Subject: Robot for bomb disposal teams, 50 a year

Hello,

Our workshop equips and repairs the vehicles of police bomb disposal teams. We need a tracked robot with four tracked flippers and a folding arm with seven powered movements, so that nobody has to walk up to a suspect parcel. We will build about 50 a year and look after them ourselves.

Two people lift it into a van, so it should weigh no more than 55 kg ready to go. Stowed, it gets a bay 1,150 mm long, 700 mm wide and 600 mm high. It has to drive at 1.5 m/s, climb stairs and slopes of 40 degrees, get up a 300 mm step and cross a 600 mm gap.

The arm must pick a 5 kg parcel, up to 200 mm wide, off the floor 1.3 m ahead of the arm's base, and carry it at that distance. On the same trip it must also handle small things such as wires and caps. Nothing along the arm may snag on fences or door handles.

It works in rain and dust, to IP65, for three hours of mixed duty. Our chargers and tether supply are 36 V. Batteries must change without opening the body. A stop button on the machine must halt every movement while the operator keeps the picture. When an arm is damaged, we want to swap the bad section without rewiring the rest.

This is a premium product. Reliability comes before price, but we do look at what repairs cost.

We have CNC mills and lathes, sheet metal cutting and bending, welding, 3D printers and an electronics bench. Regular suppliers do castings, forgings, plastic and rubber mouldings, extrusions, gears, circuit boards, heat treatment and coatings.

Please send us a design with your reasoning.

Regards,
Head of workshop

The designer's answer:

**What the stairs and the parcel demand**

I size the drives for 61 kg, my estimate of the finished machine, not for the 55 kg asked. On a 40 degree slope each track pulls half of 61 x 9.81 x sin 40 = 385 N. At the track's 83 mm pitch radius that is 16 N m. Turning on the spot with a friction of 0.8 needs about the same: 0.8 x 598 N x 0.66 m / 4 = 79 N m, or 194 N a track.

The parcel weighs 49 N. The arm's own weight adds more than the parcel does, so the shoulder is the hardest joint.

**Tracks and flippers on one axle**

Each main wheel and its flipper wheel are screwed to one hollow sleeve, so one motor a side drives the main track and both flipper tracks. Separate motors for the flipper tracks would add four drives to a machine that is already too heavy.

The track motor gives 21 N m rated through a 1:1 chain, against the 16 N m needed. At its 30 N m peak the chain pulls 30 / 0.0274 = 1.09 kN. The left motor drives the front axle and the right one the rear, so both fit across the hull.

The flipper shaft runs through the sleeves. When the robot lifts itself on its four flipper tips, each pair carries 299 N at up to 0.4 m, or 120 N m. A worm is the obvious drive, but the hull frame is only 85 mm high. The arm's worm set, laid on its side, needs 35 + 44 + 24 = 103 mm; stood upright, the worm alone is 89 mm long. I use a planetary gearmotor and spur gears instead: 70 x 32/15 = 149 N m before losses, with a clutch that slips near 180 N m. The teeth then carry 180 / 0.032 = 5.6 kN, hence steel gears 22 mm wide. The pinion runs between two needle bearings, so the gearhead sees torque only.

The 7075 shaft is weakest at its threaded square ends. Taken as a 21 x 16 mm tube with all 180 N m on one side, the shear stress is 149 MPa, about half of its yield in shear. Its notches still need a fatigue sum before release.

**Folding 1.5 m of arm into a 1.15 m bay**

A single 1.3 m boom is longer than the bay. A telescope would fit, but its sliding faces and moving cables would be open to grit. I use two links, 670 and 625 mm between joints, that fold side by side over the hull.

The waist stands 280 mm ahead of the hull's middle. From there, 1,158 mm of the 1.3 m reach lies beyond the tracks; from the middle it would be 878 mm. The price is stability, which I come back to below.

The shoulder stops with the upper arm 25.5 degrees above level, so the forward reach is 605 + 621 + 280 = about 1,500 mm.

**One worm set for four joints**

Waist, shoulder, elbow and wrist each use the same steel worm and 33-tooth bronze wheel, at 44 mm centres. The waist's motor lies under the deck and the others inside the arm's tubes, so no motor sticks out. A direct planetary drive loses on mass: the flippers' 2.2 kg gearmotor gives only 70 N m, while the shoulder motor weighs 540 g before its worm set.

At 52% efficiency the worm multiplies torque by 17:

- Shoulder: 12 x 17 = 204 N m. In the front hand, the parcel takes 49 x 1.5 = 74 N m, which leaves 126 N m of the 200 N m rating for the arm's own weight. I estimate 12 kg centred 0.9 m out, or 106 N m.
- Elbow: 120 N m rated; the parcel takes 44 N m in the front hand, and the arm's own weight at most 106 x 621 / 1,226 = 54 N m, as if all at the wrist.
- Wrist: 40 N m rated; 5 kg in the rear hand takes 28 N m. Part weights must show that the head's own imbalance stays within the other 12 N m.
- Waist: 60 N m rated. It turns an arm that loads the shoulder with 200 N m on a cross slope of up to 17 degrees.

At the shoulder's 250 N m peak the worm's thrust is 250 / 0.0331 = 7.5 kN, which one or the other of its two taper roller bearings takes, depending on direction. A 5.3 degree lead angle doesn't lock for certain, so each of these motors has a spring brake.

The tubes are 6061, 40 x 2 mm. At the socket's mouth, where the tube is turned to 39.7 mm, 200 N m gives 200,000 / 1,989 mm³ = 101 MPa. Yield is about 240 MPa; the life under repeated lifts isn't worked out yet. Four 6 mm dowels carry each output flange's torque, 3.5 kN apiece at peak. Under the turret, the eight M4 screws on a 45 mm circle see up to 4 x 250 / (8 x 0.045) = 2.8 kN each.

**Two hands on one head**

One hand that opens to 200 mm is clumsy with a wire, and a tool change in the field can fail. The head therefore carries a large gripper in front and a small one on a boom behind. With five joints and two sets of jaws, that makes the seven movements.

The large jaws open to 225 mm between pads. A 4,000 N lead screw gives about 510 N a jaw when nearly shut, before friction; a 5 kg parcel needs 82 N at a pad friction of 0.3. The small jaws give about 107 N, so they hold 5 kg only if pad friction exceeds 0.23. The roll joint's 10 N m holds a parcel whose centre is 200 mm off its axis.

**A low, dry hull**

The hull is a screwed and bonded box of milled 6061 plates on a 7075 floor. A welded box would distort around the axle bores, and a casting needs patterns for only 50 a year. The 12 mm sides are pocketed to a 3 mm skin, with corner radii that a cutter leaves. Gaskets, O-rings and shaft seals close the openings.

The batteries sit outside the hull, inside the track loops. With the flippers raised, each slides out sideways after two screws, and plugs in blind.

**Power, stop and cables**

Two 36 V, 10.5 Ah packs hold 756 Wh, or 252 W averaged over three hours. The stop button cuts the supply to the contactor's coil and triggers the servo drives' safe torque off. The brakes close, while a separate standing 36 V supply keeps cameras and radio alive.

The arm's three thin strands run through hollow shafts, bored 12 mm at the waist and 11 mm at the shoulder, elbow and wrist, and past the motors inside the tubes. At the 10 A fuse limit, 4 m of AWG 20 out and back loses about 1.3 V.

**Making fifty**

Plates, housings and links are milled, and shafts turned, from stock. Wheels are different: 200 of each kind a year, with curved spokes and tooth grooves that would take long milling from both sides. I mould them in PA6-GF30 with 0.6 degrees of draft. Their grooves open to alternate sides, so the mould pulls straight and the closed ends guide the track. Tracks are rubber, pressed over endless aramid plies.

The deck is milled from a 290 x 294 x 51 mm block. Most of that becomes chips, but one piece then carries both the waist ring and its gear housing.

**Building and mending**

The flipper drives go onto the end plates first, then come side walls, rollers, rear grips, axles, tracks and flippers. Electronics, deck and lid follow, then the arm from the shoulder outward. With the lid off at the rear, or the deck at the front, a flipper gearmotor draws out after three screws. The arm parts at two clamped couplings with plug connectors inside. With the turret's cover off, the shoulder section leaves the turret after four screws, once its contacts are snapped out of the plug there. The lid has 25 screws, which is slow, but it keeps a thin sheet tight.

**Against the brief**

- Mass 55 kg: missed. I estimate 61 kg, to be weighed. Over 6 kg must come off before release, and a list of part weights has to show where; until then the robot drives into the van up a ramp.
- Stowed size: met, at 1,010 x 604 x 525 mm.
- Speed: met, 3.46 turns a second x 0.52 m = 1.8 m/s, against 1.5.
- 40 degree slope: met on torque, missed on grip. It needs a friction of tan 40 = 0.84, and I reckon with 0.8. A softer tread must beat 0.84 on a trial ramp before release, though it wears faster and turns harder. Stairs to be tested.
- 300 mm step: to be tested. The flipper tips reach above it.
- 600 mm gap: met by geometry. With the arm stowed, the front tip axles lie about 700 mm ahead of the centre of mass, and the rear ones 760 mm behind it.
- 5 kg at 1.3 m, from the floor up: met straight ahead, with the front flippers down. The shoulder needs 49 x 1.3 + 106 = 170 of its 200 N m, and the flipper tips stand at 0.73 m, ahead of the centre of mass.
- 200 mm parcel: met, 225 mm.
- Small items: to be tested.
- Snagging: missed as drawn. No cable runs outside the arm, but the rear boom and its jaws stick out and could catch. Before release the boom needs a smooth guard that leaves the jaws and their camera free, to be tried on fences and door handles with the jaws shut; it adds load on the wrist.
- IP65 and three hours: to be tested.
- 36 V: met for packs and drives, not shown for charging. A 36 V lithium-ion pack fills at 42 V, so please send us the output of your chargers and tether supply.
- Battery change and arm sections: met.
- Stop with picture: to be tested.
- Cost: not costed. Three wheel moulds and the deck need a look, and spare arm sections, tracks and gearmotors need prices.

The main weak spot is tipping. With 12 kg of arm and the rest centred on the hull, full reach with 5 kg moves the centre of mass to (12 x 1.18 + 5 x 1.78) / 66 = 0.35 m ahead of the hull's middle, past the front axle at 0.33 m. The controller must lay the front flippers down before the tool passes 0.7 m ahead of the waist. To the side, it must keep the tool within 1 m of the centre plane, and less on a slope. The arm must also rise clear of antennas and flippers before it turns.

Ground clearance is only 38 mm, the price of a low hull. That stays open until you tell us what it must straddle; more needs larger wheels or a shallower frame. The front lifting grips have room for one hand each and sit about 120 mm ahead of the centre of mass, so on them alone the tail would hang. A second pair, milled loops screwed to the hull's sides, therefore stands about 145 mm behind it and adds 0.5 kg. Each person lifts 61 x 9.81 / 2 = 299 N, of which the rear hand takes 299 x 120 / 265 = 135 N. The loops are only 12 mm thick, to fit between lid and track, and end 38 mm below the folded forearm.

The model has none of the other changes due before release yet: it still has the weight that must come off, the harder tread and a rear boom without a guard.

design.py (build123d, millimetres) builds the pieces and their assembly, and ends with product, the parts list, where each made piece names the folder of its shop programs. Its other words: bodies: what moves as one, the first standing still; joins: how the copies of a body hold; joints: a tree, each at 0 in the pose drawn; loops: pins that close a linkage; couples: gears, screws, belts and cables; cables: drawn only; order: each copy with the way it comes from, and how far; show: about six seconds of the product at work; yearly: how many are made in a year; spec: the ratings, loads, sizes and flows of such a product; drives: what moves each axis; tools: tool points with their payload. Part 1 of 5:

FILE: design.py
"""Tracked EOD robot: two main tracks, four tracked flippers and a folding arm with seven powered freedoms."""
import functools
from contextlib import contextmanager
from math import acos, asin, atan, atan2, copysign, cos, degrees, hypot, pi, radians, sin, sqrt, tan
from types import SimpleNamespace

from build123d import *


TIGHT = 0.02  # interference of bearing seats and pins

# ---- Hull: x forward, y to the left, z up
AXLE_X, AXLE_Z = 330, 92
HULL_X, HULL_Y, SIDE_T, END_T = 375, 147, 12, 10
INNER_X, INNER_Y = HULL_X - END_T, HULL_Y - SIDE_T
FRAME_Z0, FRAME_Z1 = 43, 128
LOW, HIGH = FRAME_Z0 - AXLE_Z, FRAME_Z1 - AXLE_Z  # the frame's edges, from the axles
FLOOR_T, LID_T, GASKET_T, FOAM_T, GASKET_GAP, LIMITER_D = 2.5, 2, 1.2, 1.5, 1, 7
COVER_Z = FRAME_Z1 + GASKET_GAP
RIM_X, RIM_Y = HULL_X - END_T / 2, HULL_Y - SIDE_T / 2
SIDE_SKIN = 3
SIDE_GRID = [(-193, -148), (-143, -98), (-93, -48)]
SIDE_BAYS, LOW_BAY = [(-282, -238), (-30, 94), (99, 222), (258, 282)], (238, 282)
END_PANELS = [(-116, -90), (-84, -32), (-26, 26), (32, 84), (90, 116)]
END_PANEL_DEPTH, END_SCREWS = 3, (-28, 28)
END_DOWELS, HULL_DOWEL, DOWEL_REACH = (-41, 20), 4, 6
BULK_X, BULK_T, BULK_SCREWS = 85, 20, (-23, 10)
BUTTON_Y, BUTTON_Z, BUTTON_D = 63, 4, 19
POWER_BUTTON_Y = 58
LID_SIDE_X, DECK_SIDE_X = [-363, *range(-290, 59, 58)], [118, 204, 290]
TOP_SIDE_X, TOP_END_Y = LID_SIDE_X + DECK_SIDE_X, [-110, -55, 55, 110]
TOP_BULK = [(-5, y) for y in (-82, -27, 27, 82)] + [(5, y) for y in TOP_END_Y]
TOP_SCREWS = ([(x, s * RIM_Y) for x in TOP_SIDE_X for s in (1, -1)] + [(s * RIM_X, y) for y in TOP_END_Y for s in (1, -1)]
              + [(-RIM_X, 0)] + [(BULK_X + x, y) for x, y in TOP_BULK])
LID_SCREWS, DECK_SCREWS = [p for p in TOP_SCREWS if p[0] < BULK_X], [p for p in TOP_SCREWS if p[0] > BULK_X]
FLOOR_SIDE_X, FLOOR_END_Y = [-290, -145, 0, 145, 290], [-60, 60]
DECK_Z, DECK_FLANGE, DECK_INSET, DECK_LEAN, DECK_WALL, DECK_TOP = 180, 4, 11, 8, 3, 3
DECK_H = DECK_Z - COVER_Z
DECK_CAMERA_Z, PUCK_AT = 151, (160, -22)
ANTENNA_X, ANTENNA_Y, ANTENNA_TOP, ANTENNA_FOOT, BRACKET_H = -400, 146, 514, 128, 44
BRACKET_Y, BRACKET_SCREWS, COAX_Y, COAX_Z = 129, (-1, 12), 120, 22
BATTERY_X0, BATTERY_X1, BATTERY_W, BATTERY_H, BATTERY_Z = -30, 222, 96, 78, 85
BATTERY_WALL, CAP_T, CAP_SPIGOT, EAR_REACH, EAR_T, SOCKET_X = 1.5, 3, 6, 8, 6, 20
GRIP_D, GRIP_X0, GRIP_L, GRIP_Y, GRIP_Z = 22, 93, 146, 143, 226
LEG_D, LEG_X, LEG_Y, LEG_KNEE, LEG_BEND = 9, (207, 229), 126, 200, 16
GRIP_WALL, LEG_SOCKET, LEG_THREAD, DECK_SPINE = 2.5, 12, 10.4, 12
LEG_LEAN = degrees(atan2(GRIP_Y - LEG_Y, GRIP_Z - LEG_KNEE))
LEG_REACH = hypot(GRIP_Y - LEG_Y, GRIP_Z - LEG_KNEE) - 6
REAR_GRIP_X, REAR_GRIP_L, REAR_GRIP_T, REAR_GRIP_FOOT = -116, 148, 13, -20  # between the hull's side and the track
REAR_GRIP_SCREWS, REAR_GRIP_SEAT = [(-46, -6), (46, -6)], 6  # they pass between the lid's screws

# ---- Running gear
TRACK_Y, TRACK_W, MAIN_R = 203, 80, 80
FLIP_Y, FLIP_W, FLIP_R, TIP_R, FLIP_L, FLIP_LEAN = 268, 40, 73.5, 41.5, 400, 18
BAND_T, LUG_H, LUG_ROOT, LUG_TIP, CORD = 5, 7, 17, 10, 3
TOOTH_H, TOOTH_W, TOOTH_ROOT, TOOTH_TIP = 4, 14, 9, 5
PLY_T, PLY_COVER, PLY_TABS = 1, 2, 12  # the cord ply, the rubber over its edges, and the tabs that hold it in the mould
MAIN_TRACK = SimpleNamespace(r0=MAIN_R, r1=MAIN_R, span=2 * AXLE_X, width=TRACK_W, lugs=48, teeth=92)
FLIP_TRACK = SimpleNamespace(r0=FLIP_R, r1=TIP_R, span=FLIP_L, width=FLIP_W, lugs=32, teeth=59)
MAIN_WHEEL = SimpleNamespace(r=MAIN_R, width=78, hub=71, floor=8, spokes=13, spoke_w=74, sweep=20, grooves=26)
FLIP_WHEEL = SimpleNamespace(r=FLIP_R, width=36, hub=71, floor=-6, spokes=24, spoke_w=32, sweep=20, grooves=24)
TIP_WHEEL = SimpleNamespace(r=TIP_R, width=34, hub=46, floor=0, spokes=14, spoke_w=12, sweep=6, grooves=14)
RIM_T, WHEEL_WALL, DRAFT, GROOVE_END = 3, 2.5, 0.6, TOOTH_W / 2 + 0.5
TIP_SEAT, TIP_HUB, TIP_SHOULDERS = 26 - 3 * TIGHT, 26, (-4, 5)
FLIP_PHASE = FLIP_LEAN - 180 / FLIP_WHEEL.grooves
ROLLER_D, ROLLER_PITCH, ROLLERS, ROLLER_PIN = 22, 42, 12, 6
ROLLER_Z = AXLE_Z - MAIN_R + ROLLER_D / 2
ROLLER_X = [(k - (ROLLERS - 1) / 2) * ROLLER_PITCH for k in range(ROLLERS)]
RAIL_T, RAIL_X, RAIL_NECK = 8, 241, 12
RAIL_GAP, RAIL_Y = TRACK_W - 2 * RAIL_T, [TRACK_Y + s * (TRACK_W - RAIL_T) / 2 for s in (-1, 1)]
BOGIE_T, BOGIE_FOOT, BOGIE_HEIGHTS, BOGIE_SCREWS = 9.5, 20, (26, 9), (7, 19)  # the rails' brackets
BOGIE_X = (-BATTERY_X1 - 5, BATTERY_X0 - 5, BATTERY_X1 + 5)  # the battery slides in between the last two
FORK_X, FORK_SCREWS, FORK_T = (-204, 246), (9, 23), 10
FORK_JACK_L, FORK_TRAVEL = 60, 40  # from their lowest place, as drawn, two forks take up 14.5 mm of track, 0.8%
FORK_Z = AXLE_Z + MAIN_R - ROLLER_D / 2
PLATE_Y, PLATE_T, PLATE_SKIN, PLATE_EDGE = 288, 12, 2.5, 3
PLATE_HUB_R, PLATE_TIP_R, PLATE_WIDEST = 44, 22, 90
FLANK_R = (FLIP_L * (FLIP_L - 2 * PLATE_WIDEST) / (PLATE_HUB_R - PLATE_TIP_R) + PLATE_HUB_R + PLATE_TIP_R) / 2
FLANK_DROP = sqrt((FLANK_R - PLATE_HUB_R) ** 2 - PLATE_WIDEST ** 2)
SLIDE_T, SLIDE_X0, SLIDE_ROW, SLIDE_BACK = 5, 319, 16, 9
SLIDE_SCREWS = [(SLIDE_X0 + 10 + 15 * k, s * SLIDE_ROW) for k in range(4) for s in (1, -1)]  # the key reaches the last pair between the spokes
SLIDE_SEAT, JACK_X, JACK_ROW, JACK_H = 7, SLIDE_X0 - 16, 11, 10
GRID_X0, GRID_PITCH, GRID_ROWS, GRID_RIB, GRID_SPREAD = 45, 18, 10, 2, (19, 11)
GUIDE_AT, GUIDE_L, GUIDE_W, GUIDE_DEPTH, GUIDE_LEAN = 195, 290, 38, 32, degrees(asin((FLIP_R - TIP_R) / FLIP_L))
GUIDE_T, GUIDE_SOLE, GUIDE_PITCH, GUIDE_DROP = 4, 7.5, 3 * GRID_PITCH, 24
GUIDE_SCREWS = [(k * GUIDE_PITCH / 2, -GUIDE_DROP) for k in (-3, -1, 1, 3)]
GUIDE_PLACES = [Rot(0, 0, -s * GUIDE_LEAN) * Pos(GUIDE_AT, s * (FLIP_R - 0.4)) * Rot(0, 0, 90 - s * 90) for s in (1, -1)]
HUB_CAP_D, HUB_PCD, HUB_PILOT, HUB_T, SQUARE = 62, 48, 34, 8, 21
# Axles, from the hull's side outward
STUB_D, STUB_L, STUB_FLANGE, STUB_PCD = 62, 53, 6, 74
SLEEVE_Y0, SLEEVE_Y1, WHEEL_PCD = 116, 278, 52
SHAFT_D, SHAFT_BORE, SHAFT_Y, SQUARE_Y = 25, 12, 296, PLATE_Y - HUB_T
# Drives in the hull, as at the front; the rear is the same turned half round
MOTOR_DROP, MOTOR_BORE, TRACK_PILOT, FLIP_PILOT, SPROCKET_SCREW_Z = 11, 12.02, 32, 40, -8.5
SPUR_M, GEAR_Z, PINION_Z, SPUR_SHIFT, SPUR_W, SPUR_Y, BACKLASH = 2, 32, 15, 0.3, 22, 86, 0.1
SPLINE_M, SPLINE_Z, SPLINE_PLAY = 1, 29, 0.1  # the flipper gear's seat
MOTOR_SPLINE, MOTOR_SPLINE_L, MOTOR_SPLINE_PLAY = (6, 13, 16, 3.5), 22, 0.06  # ISO 14, 6 x 13 x 16
PINION_X = -sqrt((SPUR_M * (GEAR_Z + PINION_Z) / 2) ** 2 - MOTOR_DROP ** 2)
PINION_JOURNAL, NEEDLE_SEAT, MESH_TILT = 22, 28 - TIGHT, degrees(atan2(MOTOR_DROP, -PINION_X))  # HK 2210
DRIVE_Y, DRIVE_T, DRIVE_END_SCREWS, DRIVE_DOWELS, DRIVE_FLOOR_X, FLIP_MOTOR_PCD = 75, 10, (-32, -8, 22), (-20, 10), -70, 52
GEAR_ROOM, CHEEK_PCD, CHEEK_DOWEL_TURN, CHEEK_SCREW_TURN, CHEEK_SEAT, CHEEK_LIP = SPUR_W + 2, 52, 90, 116, 13.5, 1.5
MOTOR_FLANGE_T, MOTOR_EAR_R, MOTOR_EARS = 5, 37, (60, 125, 190)
CHAIN_P, CHAIN_ROLLER, CHAIN_Y, SPROCKET_Z, SPROCKET_T, CHAIN_SPAN = 9.525, 6.35, 127, 18, 5.2, 13  # ISO 606 06B
SPROCKET_R = CHAIN_P / 2 / sin(pi / SPROCKET_Z)
MOTOR_X = -sqrt((CHAIN_SPAN * CHAIN_P) ** 2 - MOTOR_DROP ** 2)
CHAIN_TILT = degrees(atan2(MOTOR_DROP, -MOTOR_X))
MOUNT_Y, MOUNT_T, MOUNT_FEET, TRACK_MOTOR_PCD = 104, 8, [(40, 3), (-41, -15), (-41, 18)], 40
MOUNT_TRAVEL = 1.5  # each way, to set the chain's slack
ENCODER_Y, HEAD_PITCH = -100, 20
FLOOR_SCREWS = ([(x, s * RIM_Y) for x in FLOOR_SIDE_X for s in (1, -1)] + [(s * RIM_X, y) for y in FLOOR_END_Y for s in (1, -1)]
                + [(s * (AXLE_X + DRIVE_FLOOR_X), s * (DRIVE_Y + DRIVE_T / 2)) for s in (1, -1)])
WING_SCREWS = [(x, s * y) for x in BOGIE_X for s in (1, -1) for y in RAIL_Y]
# Electronics
SERVO_AT, SERVO_PITCH = [(s * 135, t * 50) for s in (1, -1) for t in (1, -1)], 60
CONTACTOR_AT, CONTACTOR_H, CONTACTOR_PITCH = (128, -112), 40, 44
CONTACTOR_FEET = [(CONTACTOR_AT[0] + s * CONTACTOR_PITCH / 2, CONTACTOR_AT[1]) for s in (1, -1)]
TRAY_Z, TRAY_T, TRAY_FEET = 53, 1.5, [(s * 64, t * 37) for s in (1, -1) for t in (1, -1)]
COMPUTER_Y, RADIO_Y, UNIT_PITCH = 0, 64, 80
BOARD_T, STANDOFF_H = 1.6, 8
POWER_SIZE, POWER_Y, POWER_HOLES = (136, 76), -82, [(s * 63, t * 33) for s in (1, 0, -1) for t in (1, -1)]
POWER_PLUGS = {"left battery": (-12, 24), "right battery": (12, 24), "right track": (-56, 20), "rear flippers": (-56, 8), "left track": (56, 20),
               "front flippers": (56, 8), "arm": (56, -6), "stop": (-56, -6), "waist": (-54, -20), "computer": (-16, -26), "radio": (16, -26), "tether": (52, -20),
               "power": (-46, 28), "fused": (10, 4), "switched": (-10, 4), "coil": (-12, -10), "front torque off": (32, -32), "rear torque off": (-46, -32)}
MAIN_FUSE = (4.6, 14)
DRIVER_SIZE, DRIVER_Y, DRIVER_HOLES = (78, 28), 108, [(-35, 0), (35, 0)]
DRIVER_PLUGS = {"motor": (-26, 0), "sensors": (7, -10.5), "near": (26, -6.7), "far": (26, 6.7)}
HEAD_BOARD_SIZE, HEAD_BOARD_X, HEAD_BOARD_HOLES = (60, 50), -12, [(s * 26, t * 21) for s in (1, -1) for t in (1, -1)]
HEAD_PLUGS = {"wrist": (12, 19), "roll": (-12, 19), "jaws": (-12, -19), "chin": (-25, 9), "zoom": (-25, -6)}

# ---- Arm
WAIST_X, SHOULDER_Z = 280, 269
UPPER_L, UPPER_DIP, FORE_L, FORE_RISE, HEAD_RISE = 670, 0.5, 625, 8.5, 9.5
COLUMN_X, COLUMN_Y, COLUMN_TOP = 56, 48, 297
TUBE_D, TUBE_WALL, SHORT_TUBE, TUBE_GAP = 40, 2, 259, 1
TUBE_END, TUBE_SEAT = 39.7, 39.76  # the tubes' turned ends, and their sockets
CONNECTOR_D, CONNECTOR_L, CONNECTOR_DOG = 36.9, 9, 4
DRUM_D, ELBOW_D, BARREL_D, JOINT_CAP_D, COVER_RIM = 80, 88, 48, 66, 4.5
SEAL_T, SEAL_GAP = 0.5, 0.4  # the flat gaskets of the arm
# A worm joint: z along the joint, the worm along x on its +y side, the tube toward +x
WORM_A, WORM_M, WORM_WHEEL_Z, WORM_HELIX, WORM_OD, WORM_ROOT, WORM_L = 44, 2, 33, 5.3, 24.8, 16.7, 34
WORM_WHEEL_D, WORM_WHEEL_W, WORM_COLLAR, WORM_TURNS = 70.6, 16, 17.5, 3  # turns of thread on each side of the mesh
WORM_LEAD = pi * WORM_M / cos(radians(WORM_HELIX))
WORM_PITCH_R = WORM_WHEEL_Z * WORM_LEAD / (2 * pi)
THROAT_R, ROOT_ROOM = WORM_A - WORM_PITCH_R - WORM_M, 0.4
WORM_GAP, PRESSURE = 2, 20  # the groove's width at its root: a thin steel thread between thick bronze teeth
WORM_SEAT, WORM_BORE, WORM_JOURNAL, WORM_SHOULDER, WORM_BACK, WORM_END = 35 - TIGHT, 35.02, 15 + TIGHT / 2, 22.25, 34, 56  # two 30202
WORM_NUT_D, WORM_NUT_T, WORM_NUT_THREAD = 36, 4.8, 6
HUB_RIBS, HUB_RIB_W, HUB_RIB_R, HUB_Z = 8, 5, 10.1, 12  # the spline between a worm wheel and its shaft
OUTPUT_GROOVES, WAIST_GROOVES = (HUB_RIB_W / 2 - HUB_Z, HUB_Z), (-16, HUB_Z - HUB_RIB_W / 2 - 0.5)
FLANGE_Z, FLANGE_T, FLANGE_D, FLANGE_PCD, MATE_Z = -38, 8, 46, 36, -31
DRUM_Z0, DRUM_Z1, CASE_D, CASE_MOUTH, CASE_Z, COVER_TOP, COVER_SCREW_Z = -29, 36, 72, 73.4, 10, 42, 31
COVER_GROOVE, COVER_STEP, DOWELS = (23.4, 26.2), 28.2, 4
NUT_Z, ENCODER_Z, ENCODER_SEAT, MAGNET_SEAT = 26, 32, 48, 16.96
COVER_SCREWS, CAP_PCD, DUCT_D, DUCT_TURN, DUCT_R, DUCT_Z = (15, -85, 172), 56, 6, 44, 27.5, 18.5
BARREL_X0, SOCKET_X0, SOCKET_X1, ADAPTER_SEAT, WHEEL_SEAT = -39, 39, 80, 36.4, 47 - TIGHT
ADAPTER_L, ADAPTER_SCREWS, ADAPTER_TURNS, MOTOR_PCD = 23, (7, 17), (45, -45), 26
WIRE_TURN, WIRE_R, WIRE_WAY, DUCT_TILT = 135, 17, 10, 20
TANG_W, TANG_DEPTH = 5, 10.5
WAIST_WHEEL_Z, RING_Z, RING_H, RING_D, RING_BORE, RING_PCD_IN, RING_PCD_OUT = 140, 159, 15, 95, 35, 45, 83
RING_SCREWS, RING_SINK, TURRET_NECK = 8, 4.4, 14
WAIST_H, WAIST_TURN, WAIST_FEET = 21, 195, [(-28, 72), (50, 72), (55, 15)]
WAIST_DOWELS = [(-18, 72), (40, 72)]  # they set the centres of the waist's worm and wheel
TURRET_Z = RING_Z + RING_H
TURRET_LID_SCREWS = [(s * x, z) for s in (1, -1) for x, z in ((21, 24), (24.2, 66), (21, 117))]
TURRET_ROOM = (-20.5, 20.5, 32, SHOULDER_Z - TURRET_Z + 18.5, 5.5)
BUS_PLUG_Y, BUS_PLUG_Z, BUS_PLUG_L = 1, 48, 24
KNUCKLE_D, KNUCKLE_SOCKET = 52, 30
TUBE_Y = COLUMN_Y / 2 - MATE_Z
FORE_Y = TUBE_Y - MATE_Z + KNUCKLE_D / 2
UPPER_TUBE = UPPER_L - 2 * SOCKET_X0 - SHORT_TUBE - TUBE_GAP
FORE_TUBE = FORE_L - SOCKET_X0 - KNUCKLE_SOCKET - SHORT_TUBE - TUBE_GAP
DOG_AT, CLAMP_AT, CLAMP_DROP, SLIT = 18, 28, 26, 3.5
COUPLING_BORE, COLLAR_END = TUBE_END + 0.04, 60
# The head: x along the grippers, z up, from the wrist axis
HEAD_X0, HEAD_X1, HEAD_W, HEAD_PCD = -100, 52, 80, 69
NECK_T, NECK_L = 4, FORE_Y + MATE_Z - HEAD_W / 2
NECK_SCREWS = [(x, s * 34) for x in (HEAD_X0 + 7, HEAD_X1 - 7) for s in (1, -1)]
HOOD_X0, HOOD_X1, HOOD_W, HOOD_H, BASE_T = -77, 42, 66, 44, 4
BASE_SCREWS = [(x, s * 14) for x in (HEAD_X0 + 5, HEAD_X1 - 5) for s in (1, -1)]
HOOD_SCREWS = [(x, s * (HOOD_W / 2 - 4)) for x in (HOOD_X0 + 4, HOOD_X1 - 4) for s in (1, -1)]
CAMERA_SCREWS, CAMERA_WIRE_X = [(-30, 0), (10, 0)], -62
HATCH, HATCH_SEAL = (-70, 22, -28, 28, 8), (-75, 27, -33, 33, 13)  # under the camera's base
HEAD_BORE, HEAD_GROOVE = 58, 4.5  # both spigots, and their O-rings' distance from the face
ROLL_X0, ROLL_BEARING_X, ROLL_X1, PALM_X, SPINDLE_X0, SLIP_X, ROLL_ENCODER_X = 26, 49, 61, 70, -32, -54, -58
BOOM_X0, BOOM_COLLAR, BOOM_L, BOOM_HEAD_L, BOOM_SEAT, CHIN_DROP = -68, -160, 347, 44, 32, 35
BOOM_END = BOOM_X0 - BOOM_L - (BOOM_HEAD_L - BOOM_SEAT)
MODULE_ENDS, BOOM_ENDS = (SOCKET_X1 - SOCKET_X0, COLLAR_END), (BOOM_X0 - BOOM_COLLAR, BOOM_SEAT)  # how far the tubes enter their sockets
# Grippers: x from the palm's back; outer and inner are the links' pivots, angle is the links' spread as drawn
MAIN = SimpleNamespace(name="Main", back=8, outer=(28, 44), inner=(65, 16), link=110, angle=70, shut=-3.3, wide=76, crank=30, bend=-108, reach=32,
                       height=45, over=55, bar=5, taper=3, width=12, pin=5, finger=88, face=7, pad=3, yoke=16, nut=16, screw=10, motor=32, motor_l=92,
                       motor_pcd=26, pilot=16, mount=4, mounts=[(s * 20, t * 15) for s in (1, -1) for t in (1, -1)], lead=2, thrust=4000)
SMALL = SimpleNamespace(name="Small", back=6, outer=(22, 24), inner=(39, 9), link=50, angle=20, shut=-2.5, wide=50, crank=12, bend=-114, reach=18,
                        height=30, over=36, bar=3, taper=0, width=7, pin=3, finger=70, face=5, pad=2, yoke=8, nut=10, screw=6, motor=22, motor_l=70,
                        motor_pcd=17, pilot=8, mount=3, mounts=[(s * 20, t * 10) for s in (1, -1) for t in (1, -1)], lead=1, thrust=1000)
LINK_PLAY = 0.2

# ---- Standard sizes
PITCH = {3: 0.5, 4: 0.7, 5: 0.8, 6: 1, 8: 1.25, 12: 1.75, 16: 2}
TAP_DRILL = {3: 2.5, 4: 3.3, 5: 4.2, 6: 5, 8: 6.8, 12: 10.2, 16: 14}
CLEAR = {3: 3.4, 4: 4.5, 5: 5.5, 6: 6.6}
CAP_HEAD = {3: 5.5, 4: 7, 5: 8.5, 6: 10}
SUNK = 2.24  # ISO 10642 head, in diameters
X, Y, Z = Vector(1, 0, 0), Vector(0, 1, 0), Vector(0, 0, 1)
CUT = Mode.SUBTRACT


# ---------------------------------------------------------------- features
FEATURES = []


def piece(make):
    """Builds a piece once, and keeps its hole table, lead-ins and turned profile with it."""
    @functools.cache
    @functools.wraps(make)
    def built(*sizes):
        FEATURES.append(SimpleNamespace(holes=[], lead_ins=[], profile=None))
        part = make(*sizes)
        part.features = FEATURES.pop()
        return part
    return built


def polar(r, angle):
    return r * cos(radians(angle)), r * sin(radians(angle))


def circle_of(pcd, count, start=0):
    return [polar(pcd / 2, start + 360 * k / count) for k in range(count)]


def ring_holes(pcd):
    return circle_of(pcd, RING_SCREWS, 180 / RING_SCREWS)


def level(z):
    return Plane.XY.offset(z)


def across(x):
    """Sketch plane at x: y to the right, z up."""
    return Plane.YZ.offset(x)


def beside(y):
    """Sketch plane at y: x to the right, z up; it extrudes toward -y."""
    return Plane.XZ.offset(-y)


def at_z(points, z):
    return [(x, y, z) for x, y in points]


def rect(x0, x1, y0, y1, r=0, mode=Mode.ADD):
    with Locations(((x0 + x1) / 2, (y0 + y1) / 2)):
        if r:
            RectangleRounded(abs(x1 - x0), abs(y1 - y0), r, mode=mode)
        else:
            Rectangle(abs(x1 - x0), abs(y1 - y0), mode=mode)


def discs(d, points=((0, 0),), mode=Mode.ADD):
    with Locations(*points):
        Circle(d / 2, mode=mode)


def slot(a, b, width, mode=Mode.ADD):
    with Locations(((a[0] + b[0]) / 2, (a[1] + b[1]) / 2)):
        SlotCenterToCenter(hypot(b[0] - a[0], b[1] - a[1]), width, rotation=degrees(atan2(b[1] - a[1], b[0] - a[0])), mode=mode)


def outline(*points):
    """A face through corner points; a point in a list of its own is the middle of an arc."""
    edges, last, via = [], points[0], None
    for p in (*points[1:], points[0]):
        if isinstance(p, list):
            via = p[0]
            continue
        edges.append(Edge.make_three_point_arc(last, via, p) if via else Edge.make_line(last, p))
        last, via = p, None
    face = Face(Wire(edges))
    return face if face.normal_at().Z > 0 else -face


def round_inside(sketch, r):
    """Gives every inside corner of a sketch the radius that the cutter leaves."""
    def inside(v):
        return sum(any(f.is_inside(Vector(v) + Vector(*polar(0.2, a))) for f in sketch.faces()) for a in range(7, 360, 15)) > 13
    fillet([v for v in sketch.vertices() if inside(v)], r)


def turned(*profile):
    """Revolves a closed profile of (diameter, z) or (diameter, z, chamfer) about z."""
    corners, points = [Vector(p[0] / 2, p[1]) for p in profile], []
    for k, (p, c) in enumerate(zip(profile, corners)):
        if len(p) == 3:
            points += [c + (corners[k - 1] - c).normalized() * p[2], c + (corners[(k + 1) % len(corners)] - c).normalized() * p[2]]
        else:
            points.append(c)
    FEATURES[-1].profile = [(round(p.X, 4), round(p.Y, 4)) for p in points]
    revolve(Plane.XZ * outline(*FEATURES[-1].profile), Axis.Z)


def rod(d, z0, z1, bore=0, mode=Mode.ADD):
    with BuildSketch(level(z0)) as section:
        Circle(d / 2)
        if bore:
            Circle(bore / 2, mode=CUT)
    extrude(section.sketch, z1 - z0, mode=mode)


def holes(points, into, d, depth, blind=False, tap=0, thread=0, pitch=0, sink=0, ream=False, flat=False):
    """A pattern of holes from their mouths; d and depth are the drill's, or the reamer's."""
    wall = [(d / 2, 0)]
    if tap:
        wall = [(tap / 2, 0), (tap / 2, -thread)] + [(d / 2, -thread)] * blind
    if sink:
        wall = [(sink / 2, 0), (d / 2, (d - sink) / 2)]
    if blind or not tap:
        wall.append((d / 2, -depth))
    point = d / 2 / tan(radians(59)) if blind and not flat else 0
    tool = Solid.revolve(Plane.XZ * outline((0, 0), *wall, (0, -depth - point)), 360, Axis.Z)
    with Locations(*[Plane(Vector(p), z_dir=-into) for p in points]):
        add(tool, mode=CUT)
    FEATURES[-1].holes += [dict(at=tuple(Vector(p)), into=tuple(into), d=d, depth=depth, blind=blind, tap=tap, thread=thread,
                                pitch=pitch, sink=sink, ream=ream, flat=flat) for p in points]


def tapped(points, into, size, thread, blind=True, pitch=0):
    drill = size - pitch if pitch else TAP_DRILL[size]
    pitch = pitch or PITCH[size]
    holes(points, into, drill, thread + 2.5 * pitch * blind, blind, size, thread, pitch)


def cleared(points, into, size, depth):
    holes(points, into, CLEAR[size], depth)


def countersunk(points, into, size, depth):
    holes(points, into, CLEAR[size], depth, sink=SUNK * size)


def counterbored(points, into, size, seat, depth):
    holes(points, into, CAP_HEAD[size] + (1 if size > 3 else 0.5), seat, blind=True, flat=True)
    holes(points, into, CLEAR[size], depth)


def lead_in(at, into, d, width=0.6, angle=45):
    """A chamfer at the mouth of a milled bore; angle is from its axis."""
    with Locations(Plane(Vector(at), z_dir=into)):
        add(Solid.make_cone(d / 2 + width, d / 2, width / tan(radians(angle))), mode=CUT)
    FEATURES[-1].lead_ins.append(dict(at=tuple(Vector(at)), into=tuple(into), d=d, width=width, angle=angle))


def dowel_holes(points, into, d=HULL_DOWEL + 0.02):
    holes(points, into, d, DOWEL_REACH + 1, blind=True, ream=True)


def keyway(width, reach, z0, z1):
    """DIN 6885 keyway toward +x, through a hub."""
    with BuildSketch(level(z0)) as way:
        rect(0, reach, -width / 2, width / 2)
    extrude(way.sketch, z1 - z0, mode=CUT)


def keyseat(width, length, floor, z):
    """DIN 6885 form A seat on the +x side of a shaft."""
    with BuildSketch(across(floor)) as seat:
        slot((0, z - (length - width) / 2), (0, z + (length - width) / 2), width)
    extrude(seat.sketch, width, mode=CUT)


def gear_outline(module, teeth, shift=0, helix=0):
    """Involute teeth, the first on +x."""
    r = module * teeth / 2 / cos(radians(helix))
    press = atan(tan(radians(PRESSURE)) / cos(radians(helix)))
    base, tip, root = r * cos(press), r + module * (1 + shift), r - module * (1.25 - shift)
    half = (pi / 2 + 2 * shift * tan(radians(PRESSURE))) / teeth - BACKLASH / 2 / r + tan(press) - press

    def flank(radius):
        roll = acos(min(base / radius, 1))
        return degrees(half - tan(roll) + roll)

    start = max(base, root)
    mid, points = (start + tip) / 2, []
    for a in (360 * k / teeth for k in range(teeth)):
        rise = [polar(root, a - flank(start))] * (start > root) + [polar(start, a - flank(start)), [polar(mid, a - flank(mid))], polar(tip, a - flank(tip))]
        fall = [polar(tip, a + flank(tip)), [polar(mid, a + flank(mid))], polar(start, a + flank(start))] + [polar(root, a + flank(start))] * (start > root)
        points += rise + fall
    return outline(*points)


# ---------------------------------------------------------------- hull
def side_plate(side):
    """x forward, y up from the axles, z across from the inner face; side is 1 on the left."""
    out = -side * Z
    with BuildPart() as p:
        with BuildSketch():
            rect(-HULL_X, HULL_X, LOW, HIGH)
            discs(STUB_D, [(AXLE_X, 0), (-AXLE_X, 0)], CUT)
        extrude(amount=SIDE_T, dir=out)
        with BuildSketch(level(out.Z * SIDE_SKIN)):
            for x0, x1 in SIDE_GRID:
                rect(x0, x1, LOW + 12, -9, 5.5)
                rect(x0, x1, -4, HIGH - 12, 5.5)
            for x0, x1 in SIDE_BAYS:
                rect(x0, x1, LOW + 12, HIGH - 12, 5.5)
            rect(*LOW_BAY, LOW + 12, -0.5, 5.5)
        extrude(amount=SIDE_T, dir=out, mode=CUT)
        with BuildSketch():  # the track motor's feet
            for x, y in MOUNT_FEET:
                slot(*[(side * (AXLE_X + MOTOR_X + x) + s * MOUNT_TRAVEL, y - MOTOR_DROP) for s in (1, -1)], CLEAR[5])
        extrude(amount=SIDE_SKIN, dir=out, mode=CUT)
        face, skin, middle = out.Z * SIDE_T, out.Z * SIDE_SKIN, out.Z * SIDE_T / 2
        for s in (1, -1):
            lead_in((s * AXLE_X, 0, face), -out, STUB_D, 0.9, 30)
        holes([(s * RIM_X, y, face) for s in (1, -1) for y in END_DOWELS], -out, HULL_DOWEL - TIGHT, SIDE_T, ream=True)
        countersunk([(x, LOW + y, 0) for x in BOGIE_X for y in BOGIE_SCREWS], out, 5, SIDE_T)
        tapped([(s * AXLE_X + x, y, face) for s in (1, -1) for x, y in circle_of(STUB_PCD, 4, 45)], -out, 5, 7.6)
        tapped([(x, y, face) for x in FORK_X for y in FORK_SCREWS], -out, 5, 7.6)
        tapped([(REAR_GRIP_X + x, HIGH + y, face) for x, y in REAR_GRIP_SCREWS], -out, 5, 7.6)
        tapped([(x, BATTERY_Z - AXLE_Z, face) for x in (BATTERY_X0 - EAR_REACH, BATTERY_X1 + EAR_REACH)], -out, 5, 7.6)
        tapped([(SOCKET_X, BATTERY_Z - AXLE_Z, skin)], -out, 16, SIDE_SKIN, False, 1)
        cleared([(s * RIM_X, y, face) for s in (1, -1) for y in END_SCREWS], -out, 4, SIDE_T)
        cleared([(s * BULK_X, y, skin) for s in (1, -1) for y in BULK_SCREWS], -out, 4, SIDE_SKIN)
        tapped([(x, HIGH, middle) for x in TOP_SIDE_X], -Y, 4, 8.2)
        tapped([(x, LOW, middle) for x in FLOOR_SIDE_X], Y, 4, 8.6)
    return p.part


@piece
def make_left_side_plate():
    return side_plate(1)


@piece
def make_right_side_plate():
    return side_plate(-1)


def end_plate(antennas):
    """x across, y up from the axles, z outward from the inner face."""
    with BuildPart() as p:
        with BuildSketch():
            rect(-INNER_Y, INNER_Y, LOW, HIGH)
        extrude(amount=END_T)
        skin = END_T - END_PANEL_DEPTH
        with BuildSketch(level(skin)):
            for x0, x1 in END_PANELS:
                rect(x0, x1, LOW + 12, HIGH - 12, 3.5)
            rect(DRIVE_Y - 2, DRIVE_Y + DRIVE_T + 2, LOW, HIGH, mode=CUT)
            fillet([v for v in vertices() if abs(v.X - DRIVE_Y + 2) < 0.01], 3.5)
        extrude(amount=END_PANEL_DEPTH, mode=CUT)
        tapped([(x, BUTTON_Z, skin) for x in [-BUTTON_Y] + [POWER_BUTTON_Y] * (not antennas)], -Z, BUTTON_D, skin, False, 1)
        countersunk([(DRIVE_Y + DRIVE_T / 2, y, END_T) for y in DRIVE_END_SCREWS], -Z, 4, END_T)
        dowel_holes([(DRIVE_Y + DRIVE_T / 2, y, 0) for y in DRIVE_DOWELS], Z)
        tapped([(ENCODER_Y + s * HEAD_PITCH / 2, 0, 0) for s in (1, -1)], Z, 3, 4)
        for s in (1, -1):
            tapped([(s * INNER_Y, y, END_T / 2) for y in END_SCREWS], -s * X, 4, 9.5)
            dowel_holes([(s * INNER_Y, y, END_T / 2) for y in END_DOWELS], -s * X)
        tapped([(x, HIGH, END_T / 2) for x in TOP_END_Y + [0] * antennas], -Y, 4, 8.2)
        tapped([(x, LOW, END_T / 2) for x in FLOOR_END_Y], Y, 4, 8.6)
        if antennas:
            countersunk([(s * BRACKET_Y, y, 0) for s in (1, -1) for y in BRACKET_SCREWS], Z, 4, END_T)
            holes([(s * COAX_Y, COAX_Z, END_T) for s in (1, -1)], -Z, 5, END_T)
    return p.part


@piece
def make_front_plate():
    return end_plate(False)


@piece
def make_rear_plate():
    return end_plate(True)


def bulkhead(thickness, top, screws):
    """x across, y up from the axles, z forward from its middle."""
    with BuildPart() as p:
        with BuildSketch():
            rect(-INNER_Y, INNER_Y, LOW, HIGH)
            for s in (1, -1):
                rect(s * 2, s * (INNER_Y - 10), LOW + 4, HIGH - top, 6.5, CUT)
        extrude(amount=thickness / 2, both=True)
        for s in (1, -1):
            tapped([(s * INNER_Y, y, 0) for y in BULK_SCREWS], -s * X, 4, 6.3)
        if screws:
            tapped([(y, HIGH, x) for x, y in screws], -Y, 4, 6.3)
    return p.part


@piece
def make_front_bulkhead():
    return bulkhead(BULK_T, 10, TOP_BULK)


@piece
def make_rear_bulkhead():
    return bulkhead(8, 6, [])


@piece
def make_floor():
    with BuildPart() as p:
        with BuildSketch() as blank:
            rect(-HULL_X, HULL_X, -HULL_Y, HULL_Y, 2)
            rect(-RAIL_X, RAIL_X, -TRACK_Y - TRACK_W / 2, TRACK_Y + TRACK_W / 2, 2)
            round_inside(blank, 5)
            for s in (1, -1):
                for x0, x1 in ((-213, -136), (-126, -49), (-21, 91), (101, 213)):
                    rect(x0, x1, s * (TRACK_Y - 26), s * (TRACK_Y + 26), 10, CUT)
            discs(CLEAR[4], FLOOR_SCREWS + WING_SCREWS + TRAY_FEET + CONTACTOR_FEET, CUT)
            discs(CLEAR[4], [(x, y + s * SERVO_PITCH / 2) for x, y in SERVO_AT for s in (1, -1)], CUT)
        extrude(amount=FLOOR_T)
    return p.part


@piece
def make_lid():
    with BuildPart() as p:
        with BuildSketch():
            rect(-HULL_X, BULK_X - 0.4, -HULL_Y, HULL_Y, 2)
            discs(CLEAR[4], LID_SCREWS, CUT)
        extrude(amount=LID_T)
    return p.part


@piece
def make_gasket():
    """Lies under the deck."""
    with BuildPart() as p:
        with BuildSketch():
            rect(BULK_X, HULL_X, -HULL_Y, HULL_Y, 2)
            rect(BULK_X + BULK_T / 2, INNER_X, -INNER_Y, INNER_Y, 2, CUT)
            discs(CLEAR[4], DECK_SCREWS, CUT)
        extrude(amount=GASKET_T)
    return p.part


@piece
def make_lid_gasket():
    """Closed-cell foam, soft enough for the thin lid; each hole holds a limiter."""
    with BuildPart() as p:
        with BuildSketch():
            rect(-HULL_X, BULK_X - 0.4, -HULL_Y, HULL_Y, 2)
            rect(-INNER_X, BULK_X - BULK_T / 2, -INNER_Y, INNER_Y, 2, CUT)
            discs(LIMITER_D, LID_SCREWS, CUT)
        extrude(amount=FOAM_T)
    return p.part


@piece
def make_deck():
    """From the waist axis, z up from the gasket."""
    x0, x1, ceiling, pad = BULK_X - WAIST_X, HULL_X - WAIST_X, DECK_H - DECK_TOP, WAIST_WHEEL_Z + WAIST_H - COVER_Z
    wall = DECK_INSET + DECK_WALL
    feet, dowels = ([Vector(x, y, pad).rotate(Axis.Z, WAIST_TURN) for x, y in spots] for spots in (WAIST_FEET, WAIST_DOWELS))
    with BuildPart() as p:
        with BuildSketch():
            rect(x0, x1, -HULL_Y, HULL_Y, 10)
        extrude(amount=DECK_FLANGE)
        with BuildSketch(level(DECK_FLANGE)):
            rect(x0, x1, -HULL_Y, HULL_Y, 10)
        extrude(amount=DECK_H - DECK_FLANGE, taper=DECK_LEAN)
        with BuildSketch(level(DECK_FLANGE)):  # bays between the sloping ribs
            for s in (1, -1):
                for k in range(6):
                    x = DECK_SIDE_X[0] - WAIST_X + 4 + 43 * k
                    rect(x - 18.5, x + 18.5, s * (HULL_Y - DECK_INSET), s * (HULL_Y + 10), 5.5)
            for y in [0] + TOP_END_Y:
                rect(x0 - 10, x0 + DECK_INSET, y - 24.5 + 7 * (y < -100), y + 24.5 - 7 * (y > 100), 5.5)
                rect(x1 - DECK_INSET, x1 + 10, y - 24.5 + 7 * (y < -100), y + 24.5 - 7 * (y > 100), 5.5)
        extrude(amount=DECK_H, mode=CUT)
        with BuildSketch():
            rect(x0 + wall, x1 - wall, wall - HULL_Y, HULL_Y - wall, 10.5)
        extrude(amount=pad, mode=CUT)
        with BuildSketch(level(pad)) as bays:  # the ring's boss, and ribs to the walls
            rect(x0 + wall, x1 - wall, wall - HULL_Y, HULL_Y - wall)
            discs(RING_D + 10, mode=CUT)
            rect(x0, x1, -DECK_SPINE / 2, DECK_SPINE / 2, mode=CUT)
            rect(-2, 2, -HULL_Y, HULL_Y, mode=CUT)
            rect(-58, 54, -91, 0, mode=CUT)
            for s in (1, -1):
                rect(LEG_X[0] - WAIST_X - 9, LEG_X[1] - WAIST_X + 9, s * (LEG_Y - 8), s * HULL_Y, mode=CUT)
            fillet([v for v in bays.vertices() if (abs(v.Y + 91) > 0.01 or abs(v.X) < 3) and abs(abs(v.Y) - LEG_Y + 8) > 0.01], 10.5)
        extrude(amount=ceiling - pad, mode=CUT)
        rod(RING_D, pad, TURRET_Z - COVER_Z, mode=CUT)
        rod(63, pad, DECK_H, mode=CUT)
        lead_in((0, 0, pad), Z, RING_D)
        lead_in((0, 0, DECK_H), -Z, 63)
        tapped(at_z(ring_holes(RING_PCD_OUT), DECK_H), -Z, 4, DECK_Z - TURRET_Z, False)
        legs = [(x - WAIST_X, s * LEG_Y) for x in LEG_X for s in (1, -1)]
        holes(at_z(legs, DECK_H), -Z, LEG_D + 0.3, LEG_SOCKET, blind=True, flat=True)
        cleared(at_z(legs, pad), Z, 5, DECK_H - LEG_SOCKET - pad)
        tapped([(PUCK_AT[0] - WAIST_X, PUCK_AT[1], DECK_H)], -Z, 12, DECK_TOP, False, 1)
        cleared([(x - WAIST_X, y, 0) for x, y in DECK_SCREWS], Z, 4, DECK_FLANGE)
        tapped(feet, Z, 5, 10)
        dowel_holes(dowels, Z, HULL_DOWEL - TIGHT)
        tapped([(x0 + DECK_INSET, 0, DECK_CAMERA_Z - COVER_Z)], X, 16, DECK_WALL, False, 1)
        tapped([(x1 - DECK_INSET, 0, DECK_CAMERA_Z - COVER_Z)], -X, 16, DECK_WALL, False, 1)
    return p.part


@piece
def make_tray():
    with BuildPart() as p:
        with BuildSketch():
            rect(-72, 72, -123, 123, 5)
            discs(CLEAR[4], TRAY_FEET + [(s * UNIT_PITCH / 2, y) for y in (COMPUTER_Y, RADIO_Y) for s in (1, -1)], CUT)
            discs(4.2, [(x, POWER_Y + y) for x, y in POWER_HOLES] + [(x, DRIVER_Y + y) for x, y in DRIVER_HOLES], CUT)
        extrude(amount=TRAY_T)
    return p.part


def bare_board(size, mounts, *pegs):
    with BuildPart() as p:
        with BuildSketch():
            Rectangle(*size)
            discs(3.2, mounts, CUT)
            if pegs:
                discs(2.4, pegs, CUT)
        extrude(amount=BOARD_T)
    return p.part


@piece
def make_power_board():
    return bare_board(POWER_SIZE, POWER_HOLES, MAIN_FUSE)


@piece
def make_joint_driver():
    return bare_board(DRIVER_SIZE, DRIVER_HOLES)


@piece
def make_head_board():
    return bare_board(HEAD_BOARD_SIZE, HEAD_BOARD_HOLES)


MOTOR_EAR_HOLES = [polar(MOTOR_EAR_R, a) for a in MOTOR_EARS]
CHEEK_DOWELS, CHEEK_SCREWS = circle_of(CHEEK_PCD, 2, CHEEK_DOWEL_TURN), circle_of(CHEEK_PCD, 2, CHEEK_SCREW_TURN)


@piece
def make_drive_plate():
    """From the axle: x toward the end plate, y up, z inboard from the gears' side."""
    end, pinion = INNER_X - AXLE_X, Vector(PINION_X, -MOTOR_DROP)
    with BuildPart() as p:
        with BuildSketch():
            add(outline((-78, LOW), (end, LOW), (end, 30), (-70, 30), (-90, -10), (-90, -25)))
            discs(28, mode=CUT)
            discs(NEEDLE_SEAT, [pinion], CUT)
            rect(-20, 18, LOW + 6, -22, 6, CUT)
        extrude(amount=DRIVE_T)
        lead_in((0, 0), Z, 28, 0.4)
        lead_in(pinion, Z, NEEDLE_SEAT, 0.4)
        holes([pinion + at for at in CHEEK_DOWELS], Z, 5 - TIGHT, DRIVE_T, ream=True)
        tapped([pinion + at for at in CHEEK_SCREWS + MOTOR_EAR_HOLES], Z, 5, DRIVE_T, False)
        tapped([(end, y, DRIVE_T / 2) for y in DRIVE_END_SCREWS], -X, 4, 11.5)
        dowel_holes([(end, y, DRIVE_T / 2) for y in DRIVE_DOWELS], -X, HULL_DOWEL - TIGHT)
        tapped([(DRIVE_FLOOR_X, LOW, DRIVE_T / 2)], Y, 4, 8.6)
    return p.part


@piece
def make_pinion_bracket():
    """Bridges the flipper's pinion and holds its outer bearing; its two posts stand on z = 0."""
    back = -GEAR_ROOM - DRIVE_T
    with BuildPart() as p:
        with BuildSketch() as plan:
            RectangleRounded(26, 64, 4, rotation=MESH_TILT)
            discs(40)
            round_inside(plan, 6.5)
            discs(NEEDLE_SEAT, mode=CUT)
        extrude(amount=back)
        with BuildSketch():
            Rectangle(50, 38, rotation=MESH_TILT)
        extrude(amount=-GEAR_ROOM, mode=CUT)
        with BuildSketch(level(back)):  # the bearing's shoulder
            discs(36)
            discs(PINION_JOURNAL + 3, mode=CUT)
        extrude(amount=-CHEEK_LIP)
        lead_in((0, 0, -GEAR_ROOM), -Z, NEEDLE_SEAT, 0.4)
        dowel_holes(CHEEK_DOWELS, -Z, 5.02)
        counterbored(at_z(CHEEK_SCREWS, back), Z, 5, CHEEK_SEAT, -back)
    return p.part


@piece
def make_motor_flange():
    """Stays on the flipper's gearmotor, which comes off by the three screws in its ears."""
    with BuildPart() as p:
        with BuildSketch() as plan:
            discs(66)
            for at in MOTOR_EAR_HOLES:
                slot((0, 0), at, 12)
            round_inside(plan, 4.2)
            discs(FLIP_PILOT, mode=CUT)
        extrude(amount=MOTOR_FLANGE_T)
        lead_in((0, 0, MOTOR_FLANGE_T), -Z, FLIP_PILOT, 0.4)
        countersunk(circle_of(FLIP_MOTOR_PCD, 4, 45), Z, 5, MOTOR_FLANGE_T)
        holes(CHEEK_DOWELS, Z, 5.02, MOTOR_FLANGE_T, ream=True)
        cleared(MOTOR_EAR_HOLES, Z, 5, MOTOR_FLANGE_T)
    return p.part


@piece
def make_motor_mount():
    """From the motor's face: x toward the axle, y up, the feet toward -z."""
    reach = INNER_Y - MOUNT_Y
    with BuildPart() as p:
        with BuildSketch():
            add(outline((-47, -24), (20, -24), (45, -7), (45, 13), (20, 25), (-47, 25)))
            discs(TRACK_PILOT, mode=CUT)
        extrude(amount=-reach)
        with BuildSketch(level(-MOUNT_T)):
            rect(-35, 35, -30, 30)
        extrude(amount=-reach, mode=CUT)
        cleared(at_z(circle_of(TRACK_MOTOR_PCD, 4, 45), -MOUNT_T), Z, 5, MOUNT_T)
        tapped(at_z(MOUNT_FEET, -reach), Z, 5, 11)
    return p.part


@piece
def make_rail():
    """x forward, y up from the rollers, z from its outer face toward them."""
    top = FRAME_Z0 - FLOOR_T - ROLLER_Z
    with BuildPart() as p:
        with BuildSketch() as side:
            rect(-RAIL_X, RAIL_X, top - RAIL_NECK, top)
            for x in ROLLER_X:
                add(outline((x - 10, top), (x - 10, 1), [(x, -9)], (x + 10, 1), (x + 10, top)))
            fillet([v for v in side.vertices() if abs(v.Y - top + RAIL_NECK) < 0.01 and abs(v.X) < RAIL_X - 1], 4.2)
        extrude(amount=RAIL_T)
        holes([(x, 0, RAIL_T) for x in ROLLER_X], -Z, ROLLER_PIN + 0.1, 5.7, blind=True, flat=True)
        tapped([(s * BOGIE_X[0], top, RAIL_T / 2) for s in (1, -1)], -Y, 4, 9.8)
        tapped([(s * BOGIE_X[1], top, RAIL_T / 2) for s in (1, -1)], -Y, 4, RAIL_NECK, False)  # one for each way round
    return p.part


@piece
def make_bogie_bracket():
    """Carries both rails from the hull's side, and guides the battery on its ledge. x outward, y up from the floor."""
    (near, far), (root, tip) = (y - HULL_Y for y in RAIL_Y), BOGIE_HEIGHTS
    end = far + RAIL_T / 2
    with BuildPart() as p:
        with BuildSketch():
            add(outline((0, 0), (end, 0), (end, tip), (far - 5, tip), (near + 5, root), (0, root)))
        extrude(amount=BOGIE_T / 2, both=True)
        with BuildSketch():
            rect(0, end, 0, BATTERY_Z - BATTERY_H / 2 - FRAME_Z0)
        extrude(amount=BOGIE_FOOT / 2, both=True)
        cleared([(near, root)], -Y, 4, root)
        cleared([(far, tip)], -Y, 4, tip)
        tapped([(0, y) for y in BOGIE_SCREWS], X, 5, 9.4)
    return p.part


@piece
def make_roller():
    half, waist, bore = RAIL_GAP / 2 - 0.3, TOOTH_W / 2 + 1, ROLLER_PIN + 0.2
    with BuildPart() as p:
        turned((bore, -half), (ROLLER_D, -half), (ROLLER_D, -waist), (12, -waist), (12, waist), (ROLLER_D, waist), (ROLLER_D, half, 0.5), (bore, half))
    return p.part


@piece
def make_tensioner_fork():
    """x outward from the hull's side, y up from its roller, z along the track."""
    near, far = TRACK_Y - TRACK_W / 2 - HULL_Y, TRACK_Y + TRACK_W / 2 - HULL_Y
    low, high = (AXLE_Z + y - FORK_Z for y in FORK_SCREWS)
    with BuildPart() as p:
        with BuildSketch() as side:
            add(outline((0, low - FORK_TRAVEL - 8), (FORK_T, low - FORK_TRAVEL - 8), (FORK_T, -34), (far, -21), (far, 8), (far - RAIL_T, 8), (far - RAIL_T, -15),
                        (near + RAIL_T, -15), (near + RAIL_T, 8), (near, 8), (near, -22), (0, -22)))
            round_inside(side, 3.5)
        extrude(amount=8, both=True)
        with BuildSketch(across(0)):
            slot((low - FORK_TRAVEL, 0), (high + 4, 0), CLEAR[5])
        extrude(amount=FORK_T, mode=CUT)
        holes([(far, 0, 0), (near + RAIL_T, 0, 0)], -X, ROLLER_PIN - TIGHT, RAIL_T, ream=True)
        tapped([(FORK_T / 2, -22, 0)], -Y, 6, -22 - high - 4, False)
    return p.part


@piece
def make_battery_sleeve():
    """x outward from its middle, y up, z along the robot."""
    length = BATTERY_X1 - BATTERY_X0 - 2 * CAP_T
    with BuildPart() as p:
        with BuildSketch():
            RectangleRounded(BATTERY_W, BATTERY_H, 3)
            RectangleRounded(BATTERY_W - 2 * BATTERY_WALL, BATTERY_H - 2 * BATTERY_WALL, 3 - BATTERY_WALL, mode=CUT)
        extrude(amount=length)
        holes([(-BATTERY_W / 2, 0, SOCKET_X - BATTERY_X0 - CAP_T)], X, 14, BATTERY_WALL)
    return p.part


@piece
def make_battery_cap():
    w, h = BATTERY_W - 2 * BATTERY_WALL - 0.2, BATTERY_H - 2 * BATTERY_WALL - 0.2
    with BuildPart() as p:
        with BuildSketch():
            RectangleRounded(BATTERY_W, BATTERY_H, 3)
        extrude(amount=CAP_T)
        with BuildSketch():
            RectangleRounded(w, h, 2)
            RectangleRounded(w - 5, h - 5, 6.5, mode=CUT)
        extrude(amount=-CAP_SPIGOT)
        with BuildSketch(level(CAP_T)):
            rect(-BATTERY_W / 2, EAR_T - BATTERY_W / 2, -12, 12, 1)
        extrude(amount=EAR_REACH + 7)
        cleared([(-BATTERY_W / 2, 0, CAP_T + EAR_REACH)], X, 5, EAR_T)
    return p.part


def antenna_bracket(side):
    """x rearward from the rear plate, y from the antenna's axis, z up from the axles; side is 1 on the left."""
    reach, top, r = -ANTENNA_X - HULL_X, ANTENNA_FOOT - AXLE_Z, 10.5
    mouth = Vector(0, side * (ANTENNA_Y - COAX_Y), COAX_Z)
    way = Vector(reach, 0, COAX_Z) - mouth
    rim = lambda a: Vector(reach, 0) + Vector(*polar(r, side * a))
    with BuildPart() as p:
        with BuildSketch(level(top)):
            add(outline((0, 0), rim(-115), [rim(-30)], rim(45), (3, mouth.Y + side * 5), (0, mouth.Y + side * 5)))
        extrude(amount=-BRACKET_H)
        holes([(reach, 0, top)], -Z, 15, top - COAX_Z + 3, blind=True, tap=16, thread=12, pitch=1)
        tapped([(0, side * (ANTENNA_Y - BRACKET_Y), z) for z in BRACKET_SCREWS], X, 4, 7.2)
        holes([mouth - way.normalized() * 3], way.normalized(), 4.5, way.length)
    return p.part


@piece
def make_left_antenna_bracket():
    return antenna_bracket(1)


@piece
def make_right_antenna_bracket():
    return antenna_bracket(-1)


@piece
def make_handle_grip():
    with BuildPart() as p:
        rod(GRIP_D, 0, GRIP_L, GRIP_D - 2 * GRIP_WALL)
        holes([(GRIP_D / 2, 0, x - GRIP_X0) for x in LEG_X], -X, LEG_D + 0.2, GRIP_WALL + 2)
    return p.part

@piece
def make_handle_leg():
    """It stands in a socket of the deck and is screwed from below."""
    knee = LEG_KNEE - DECK_Z + LEG_SOCKET
    with BuildPart() as p:
        with BuildLine(Plane.XZ):
            FilletPolyline((0, 0), (0, knee), (LEG_REACH * sin(radians(LEG_LEAN)), knee + LEG_REACH * cos(radians(LEG_LEAN))), radius=LEG_BEND)
        with BuildSketch():
            Circle(LEG_D / 2)
        sweep()
        tapped([(0, 0, 0)], Z, 5, LEG_THREAD)
    return p.part


@piece
def make_rear_grip():
    """A loop for one hand. x along the hull, y up from its top edge, z outward from its side."""
    half, top = REAR_GRIP_L / 2, GRIP_Z - FRAME_Z1 + 9
    with BuildPart() as p:
        with BuildSketch(level(1)):  # clear of the lid's edge
            rect(-half, half, REAR_GRIP_FOOT, top, 10)
            rect(10 - half, half - 10, 4, top - 18, 8, CUT)
        extrude(amount=REAR_GRIP_T - 1)
        rims = p.edges().group_by(Axis.Z)
        fillet([*rims[0], *rims[-1]], 4)
        with BuildSketch():  # its seat on the hull
            rect(12 - half, half - 12, REAR_GRIP_FOOT + 1, -0.5)
        extrude(amount=REAR_GRIP_T / 2)
        counterbored(at_z(REAR_GRIP_SCREWS, REAR_GRIP_T), -Z, 5, REAR_GRIP_T - REAR_GRIP_SEAT, REAR_GRIP_T)
    return p.part


# ---------------------------------------------------------------- axles, wheels, tracks and flippers
@piece
def make_axle_stub():
    """z outward from the hull's side; seats for two 6907 bearings and a 40 x 55 seal, and a groove for a 1.5 O-ring."""
    seat, spigot = 55 - TIGHT, STUB_D - 0.04
    with BuildPart() as p:
        turned((seat, -10, 0.5), (spigot, -10, 0.5), (spigot, -5.1), (59.7, -5.1), (59.7, -3), (spigot, -3), (spigot, 0),
               (85, 0, 0.5), (85, STUB_FLANGE, 0.5), (STUB_D - 1, STUB_FLANGE),
               (STUB_D - 1, STUB_L, 0.5), (seat, STUB_L, 0.5), (seat, STUB_L - 18), (52, STUB_L - 18), (52, 0), (seat, 0))
        cleared(at_z(circle_of(STUB_PCD, 4, 45), 0), Z, 5, STUB_FLANGE)
    return p.part


@piece
def make_axle_sleeve():
    """z outward from the hull's side; the groove takes a DIN 471 circlip."""
    z0, z1, flange = SLEEVE_Y0 - HULL_Y, SLEEVE_Y1 - HULL_Y, TRACK_Y - HULL_Y
    with BuildPart() as p:
        turned((28, z0, 0.5), (35, z0, 0.5), (35, -27.6), (33, -27.6), (33, -26), (35, -26), (35, STUB_L - 8), (40, STUB_L - 8, 0.5), (40, flange),
               (62, flange, 0.5), (62, flange + 8, 0.5), (37, flange + 8), (37, z1, 0.5), (32, z1, 0.3), (32, z1 - 4), (28, z1 - 4), (28, z1 - 24),
               (27, z1 - 24), (27, z0 + 20), (28, z0 + 20))
        keyseat(6, 14, 15, -18)
        tapped(at_z(circle_of(WHEEL_PCD, 4, 45), flange + 8), -Z, 5, 8, False)
    return p.part


def sprocket_gaps():
    """ISO 606 tooth gaps."""
    seat = CHAIN_ROLLER / 2 + 0.1
    x, y = polar(seat, 120)
    with BuildSketch() as gaps:
        with PolarLocations(SPROCKET_R, SPROCKET_Z, -CHAIN_TILT):
            add(outline((x, y), [(-seat, 0)], (x, -y), (3, -y - 1.9), (3, y + 1.9)))
    extrude(gaps.sketch, SPROCKET_T, both=True, mode=CUT)


@piece
def make_axle_sprocket():
    t = SPROCKET_T / 2
    with BuildPart() as p:
        turned((35.08, -6, 0.3), (44, -6, 0.3), (44, -t), (59, -t), (59, t), (44, t), (44, 10, 1), (35.08, 10, 0.3))
        sprocket_gaps()
        keyway(6, 19.2, -6, 10)
    return p.part


@piece
def make_motor_sprocket():
    t = SPROCKET_T / 2
    with BuildPart() as p:
        turned((MOTOR_BORE, -14, 0.3), (24, -14, 0.5), (24, -t), (59, -t), (59, t), (MOTOR_BORE, t, 0.3))
        sprocket_gaps()
        keyway(4, 7.8, -14, t)
        tapped([(0, -12, SPROCKET_SCREW_Z)], Y, 5, 7, False)
    return p.part


@piece
def make_idler_spacer():
    with BuildPart() as p:
        turned((35.1, 0), (42, 0), (42, 16, 0.3), (35.1, 16, 0.3))
    return p.part


@piece
def make_flipper_shaft():
    """A splined collar takes the gear, and a square at each end a flipper."""
    d, collar, far = SHAFT_D - 0.04, SPLINE_M * (SPLINE_Z + 2), SPUR_Y + SPUR_W
    with BuildPart() as p:
        turned((SHAFT_BORE, -SHAFT_Y), (d, -SHAFT_Y, 2.2), (d, SPUR_Y, 0.6), (collar, SPUR_Y), (collar, far), (d, far, 0.6), (d, SHAFT_Y, 2.2), (SHAFT_BORE, SHAFT_Y))
        with BuildSketch(level(SPUR_Y)):
            Circle(collar)
            add(gear_outline(SPLINE_M, SPLINE_Z), mode=CUT)
        extrude(amount=SPUR_W, mode=CUT)
        for s in (1, -1):
            with BuildSketch(level(s * SQUARE_Y)):
                Circle(SHAFT_D)
                Rectangle(SQUARE - 0.04, SQUARE - 0.04, mode=CUT)
            extrude(amount=s * (SHAFT_Y - SQUARE_Y), mode=CUT)
            tapped([(0, 0, s * SHAFT_Y)], -s * Z, 16, 20)
    return p.part


def straight_spline(play=0):
    """Section of the gearmotor's splined shaft, or with play of its hub."""
    count, minor, major, width = MOTOR_SPLINE
    with BuildSketch(mode=Mode.PRIVATE) as section:
        with PolarLocations(0, count):
            rect(0, major, -(width + play) / 2, (width + play) / 2)
        Circle(major / 2 + 3 * play, mode=Mode.INTERSECT)
        Circle((minor + play) / 2)
    return section.sketch


@piece
def make_flipper_gear():
    bore, tip = SPLINE_M * (SPLINE_Z - 2.5 + 2 * SPLINE_PLAY), SPUR_M * (GEAR_Z + 2 - 2 * SPUR_SHIFT)
    with BuildPart() as p:
        turned((bore, 0, 0.5), (tip, 0), (tip, SPUR_W), (bore, SPUR_W, 0.5))
        extrude(gear_outline(SPUR_M, GEAR_Z, -SPUR_SHIFT), SPUR_W, mode=Mode.INTERSECT)
        extrude(gear_outline(SPLINE_M, SPLINE_Z, SPLINE_PLAY), SPUR_W, mode=CUT)
        holes(at_z(circle_of(43, 8), SPUR_W), -Z, 6, SPUR_W)
    return p.part
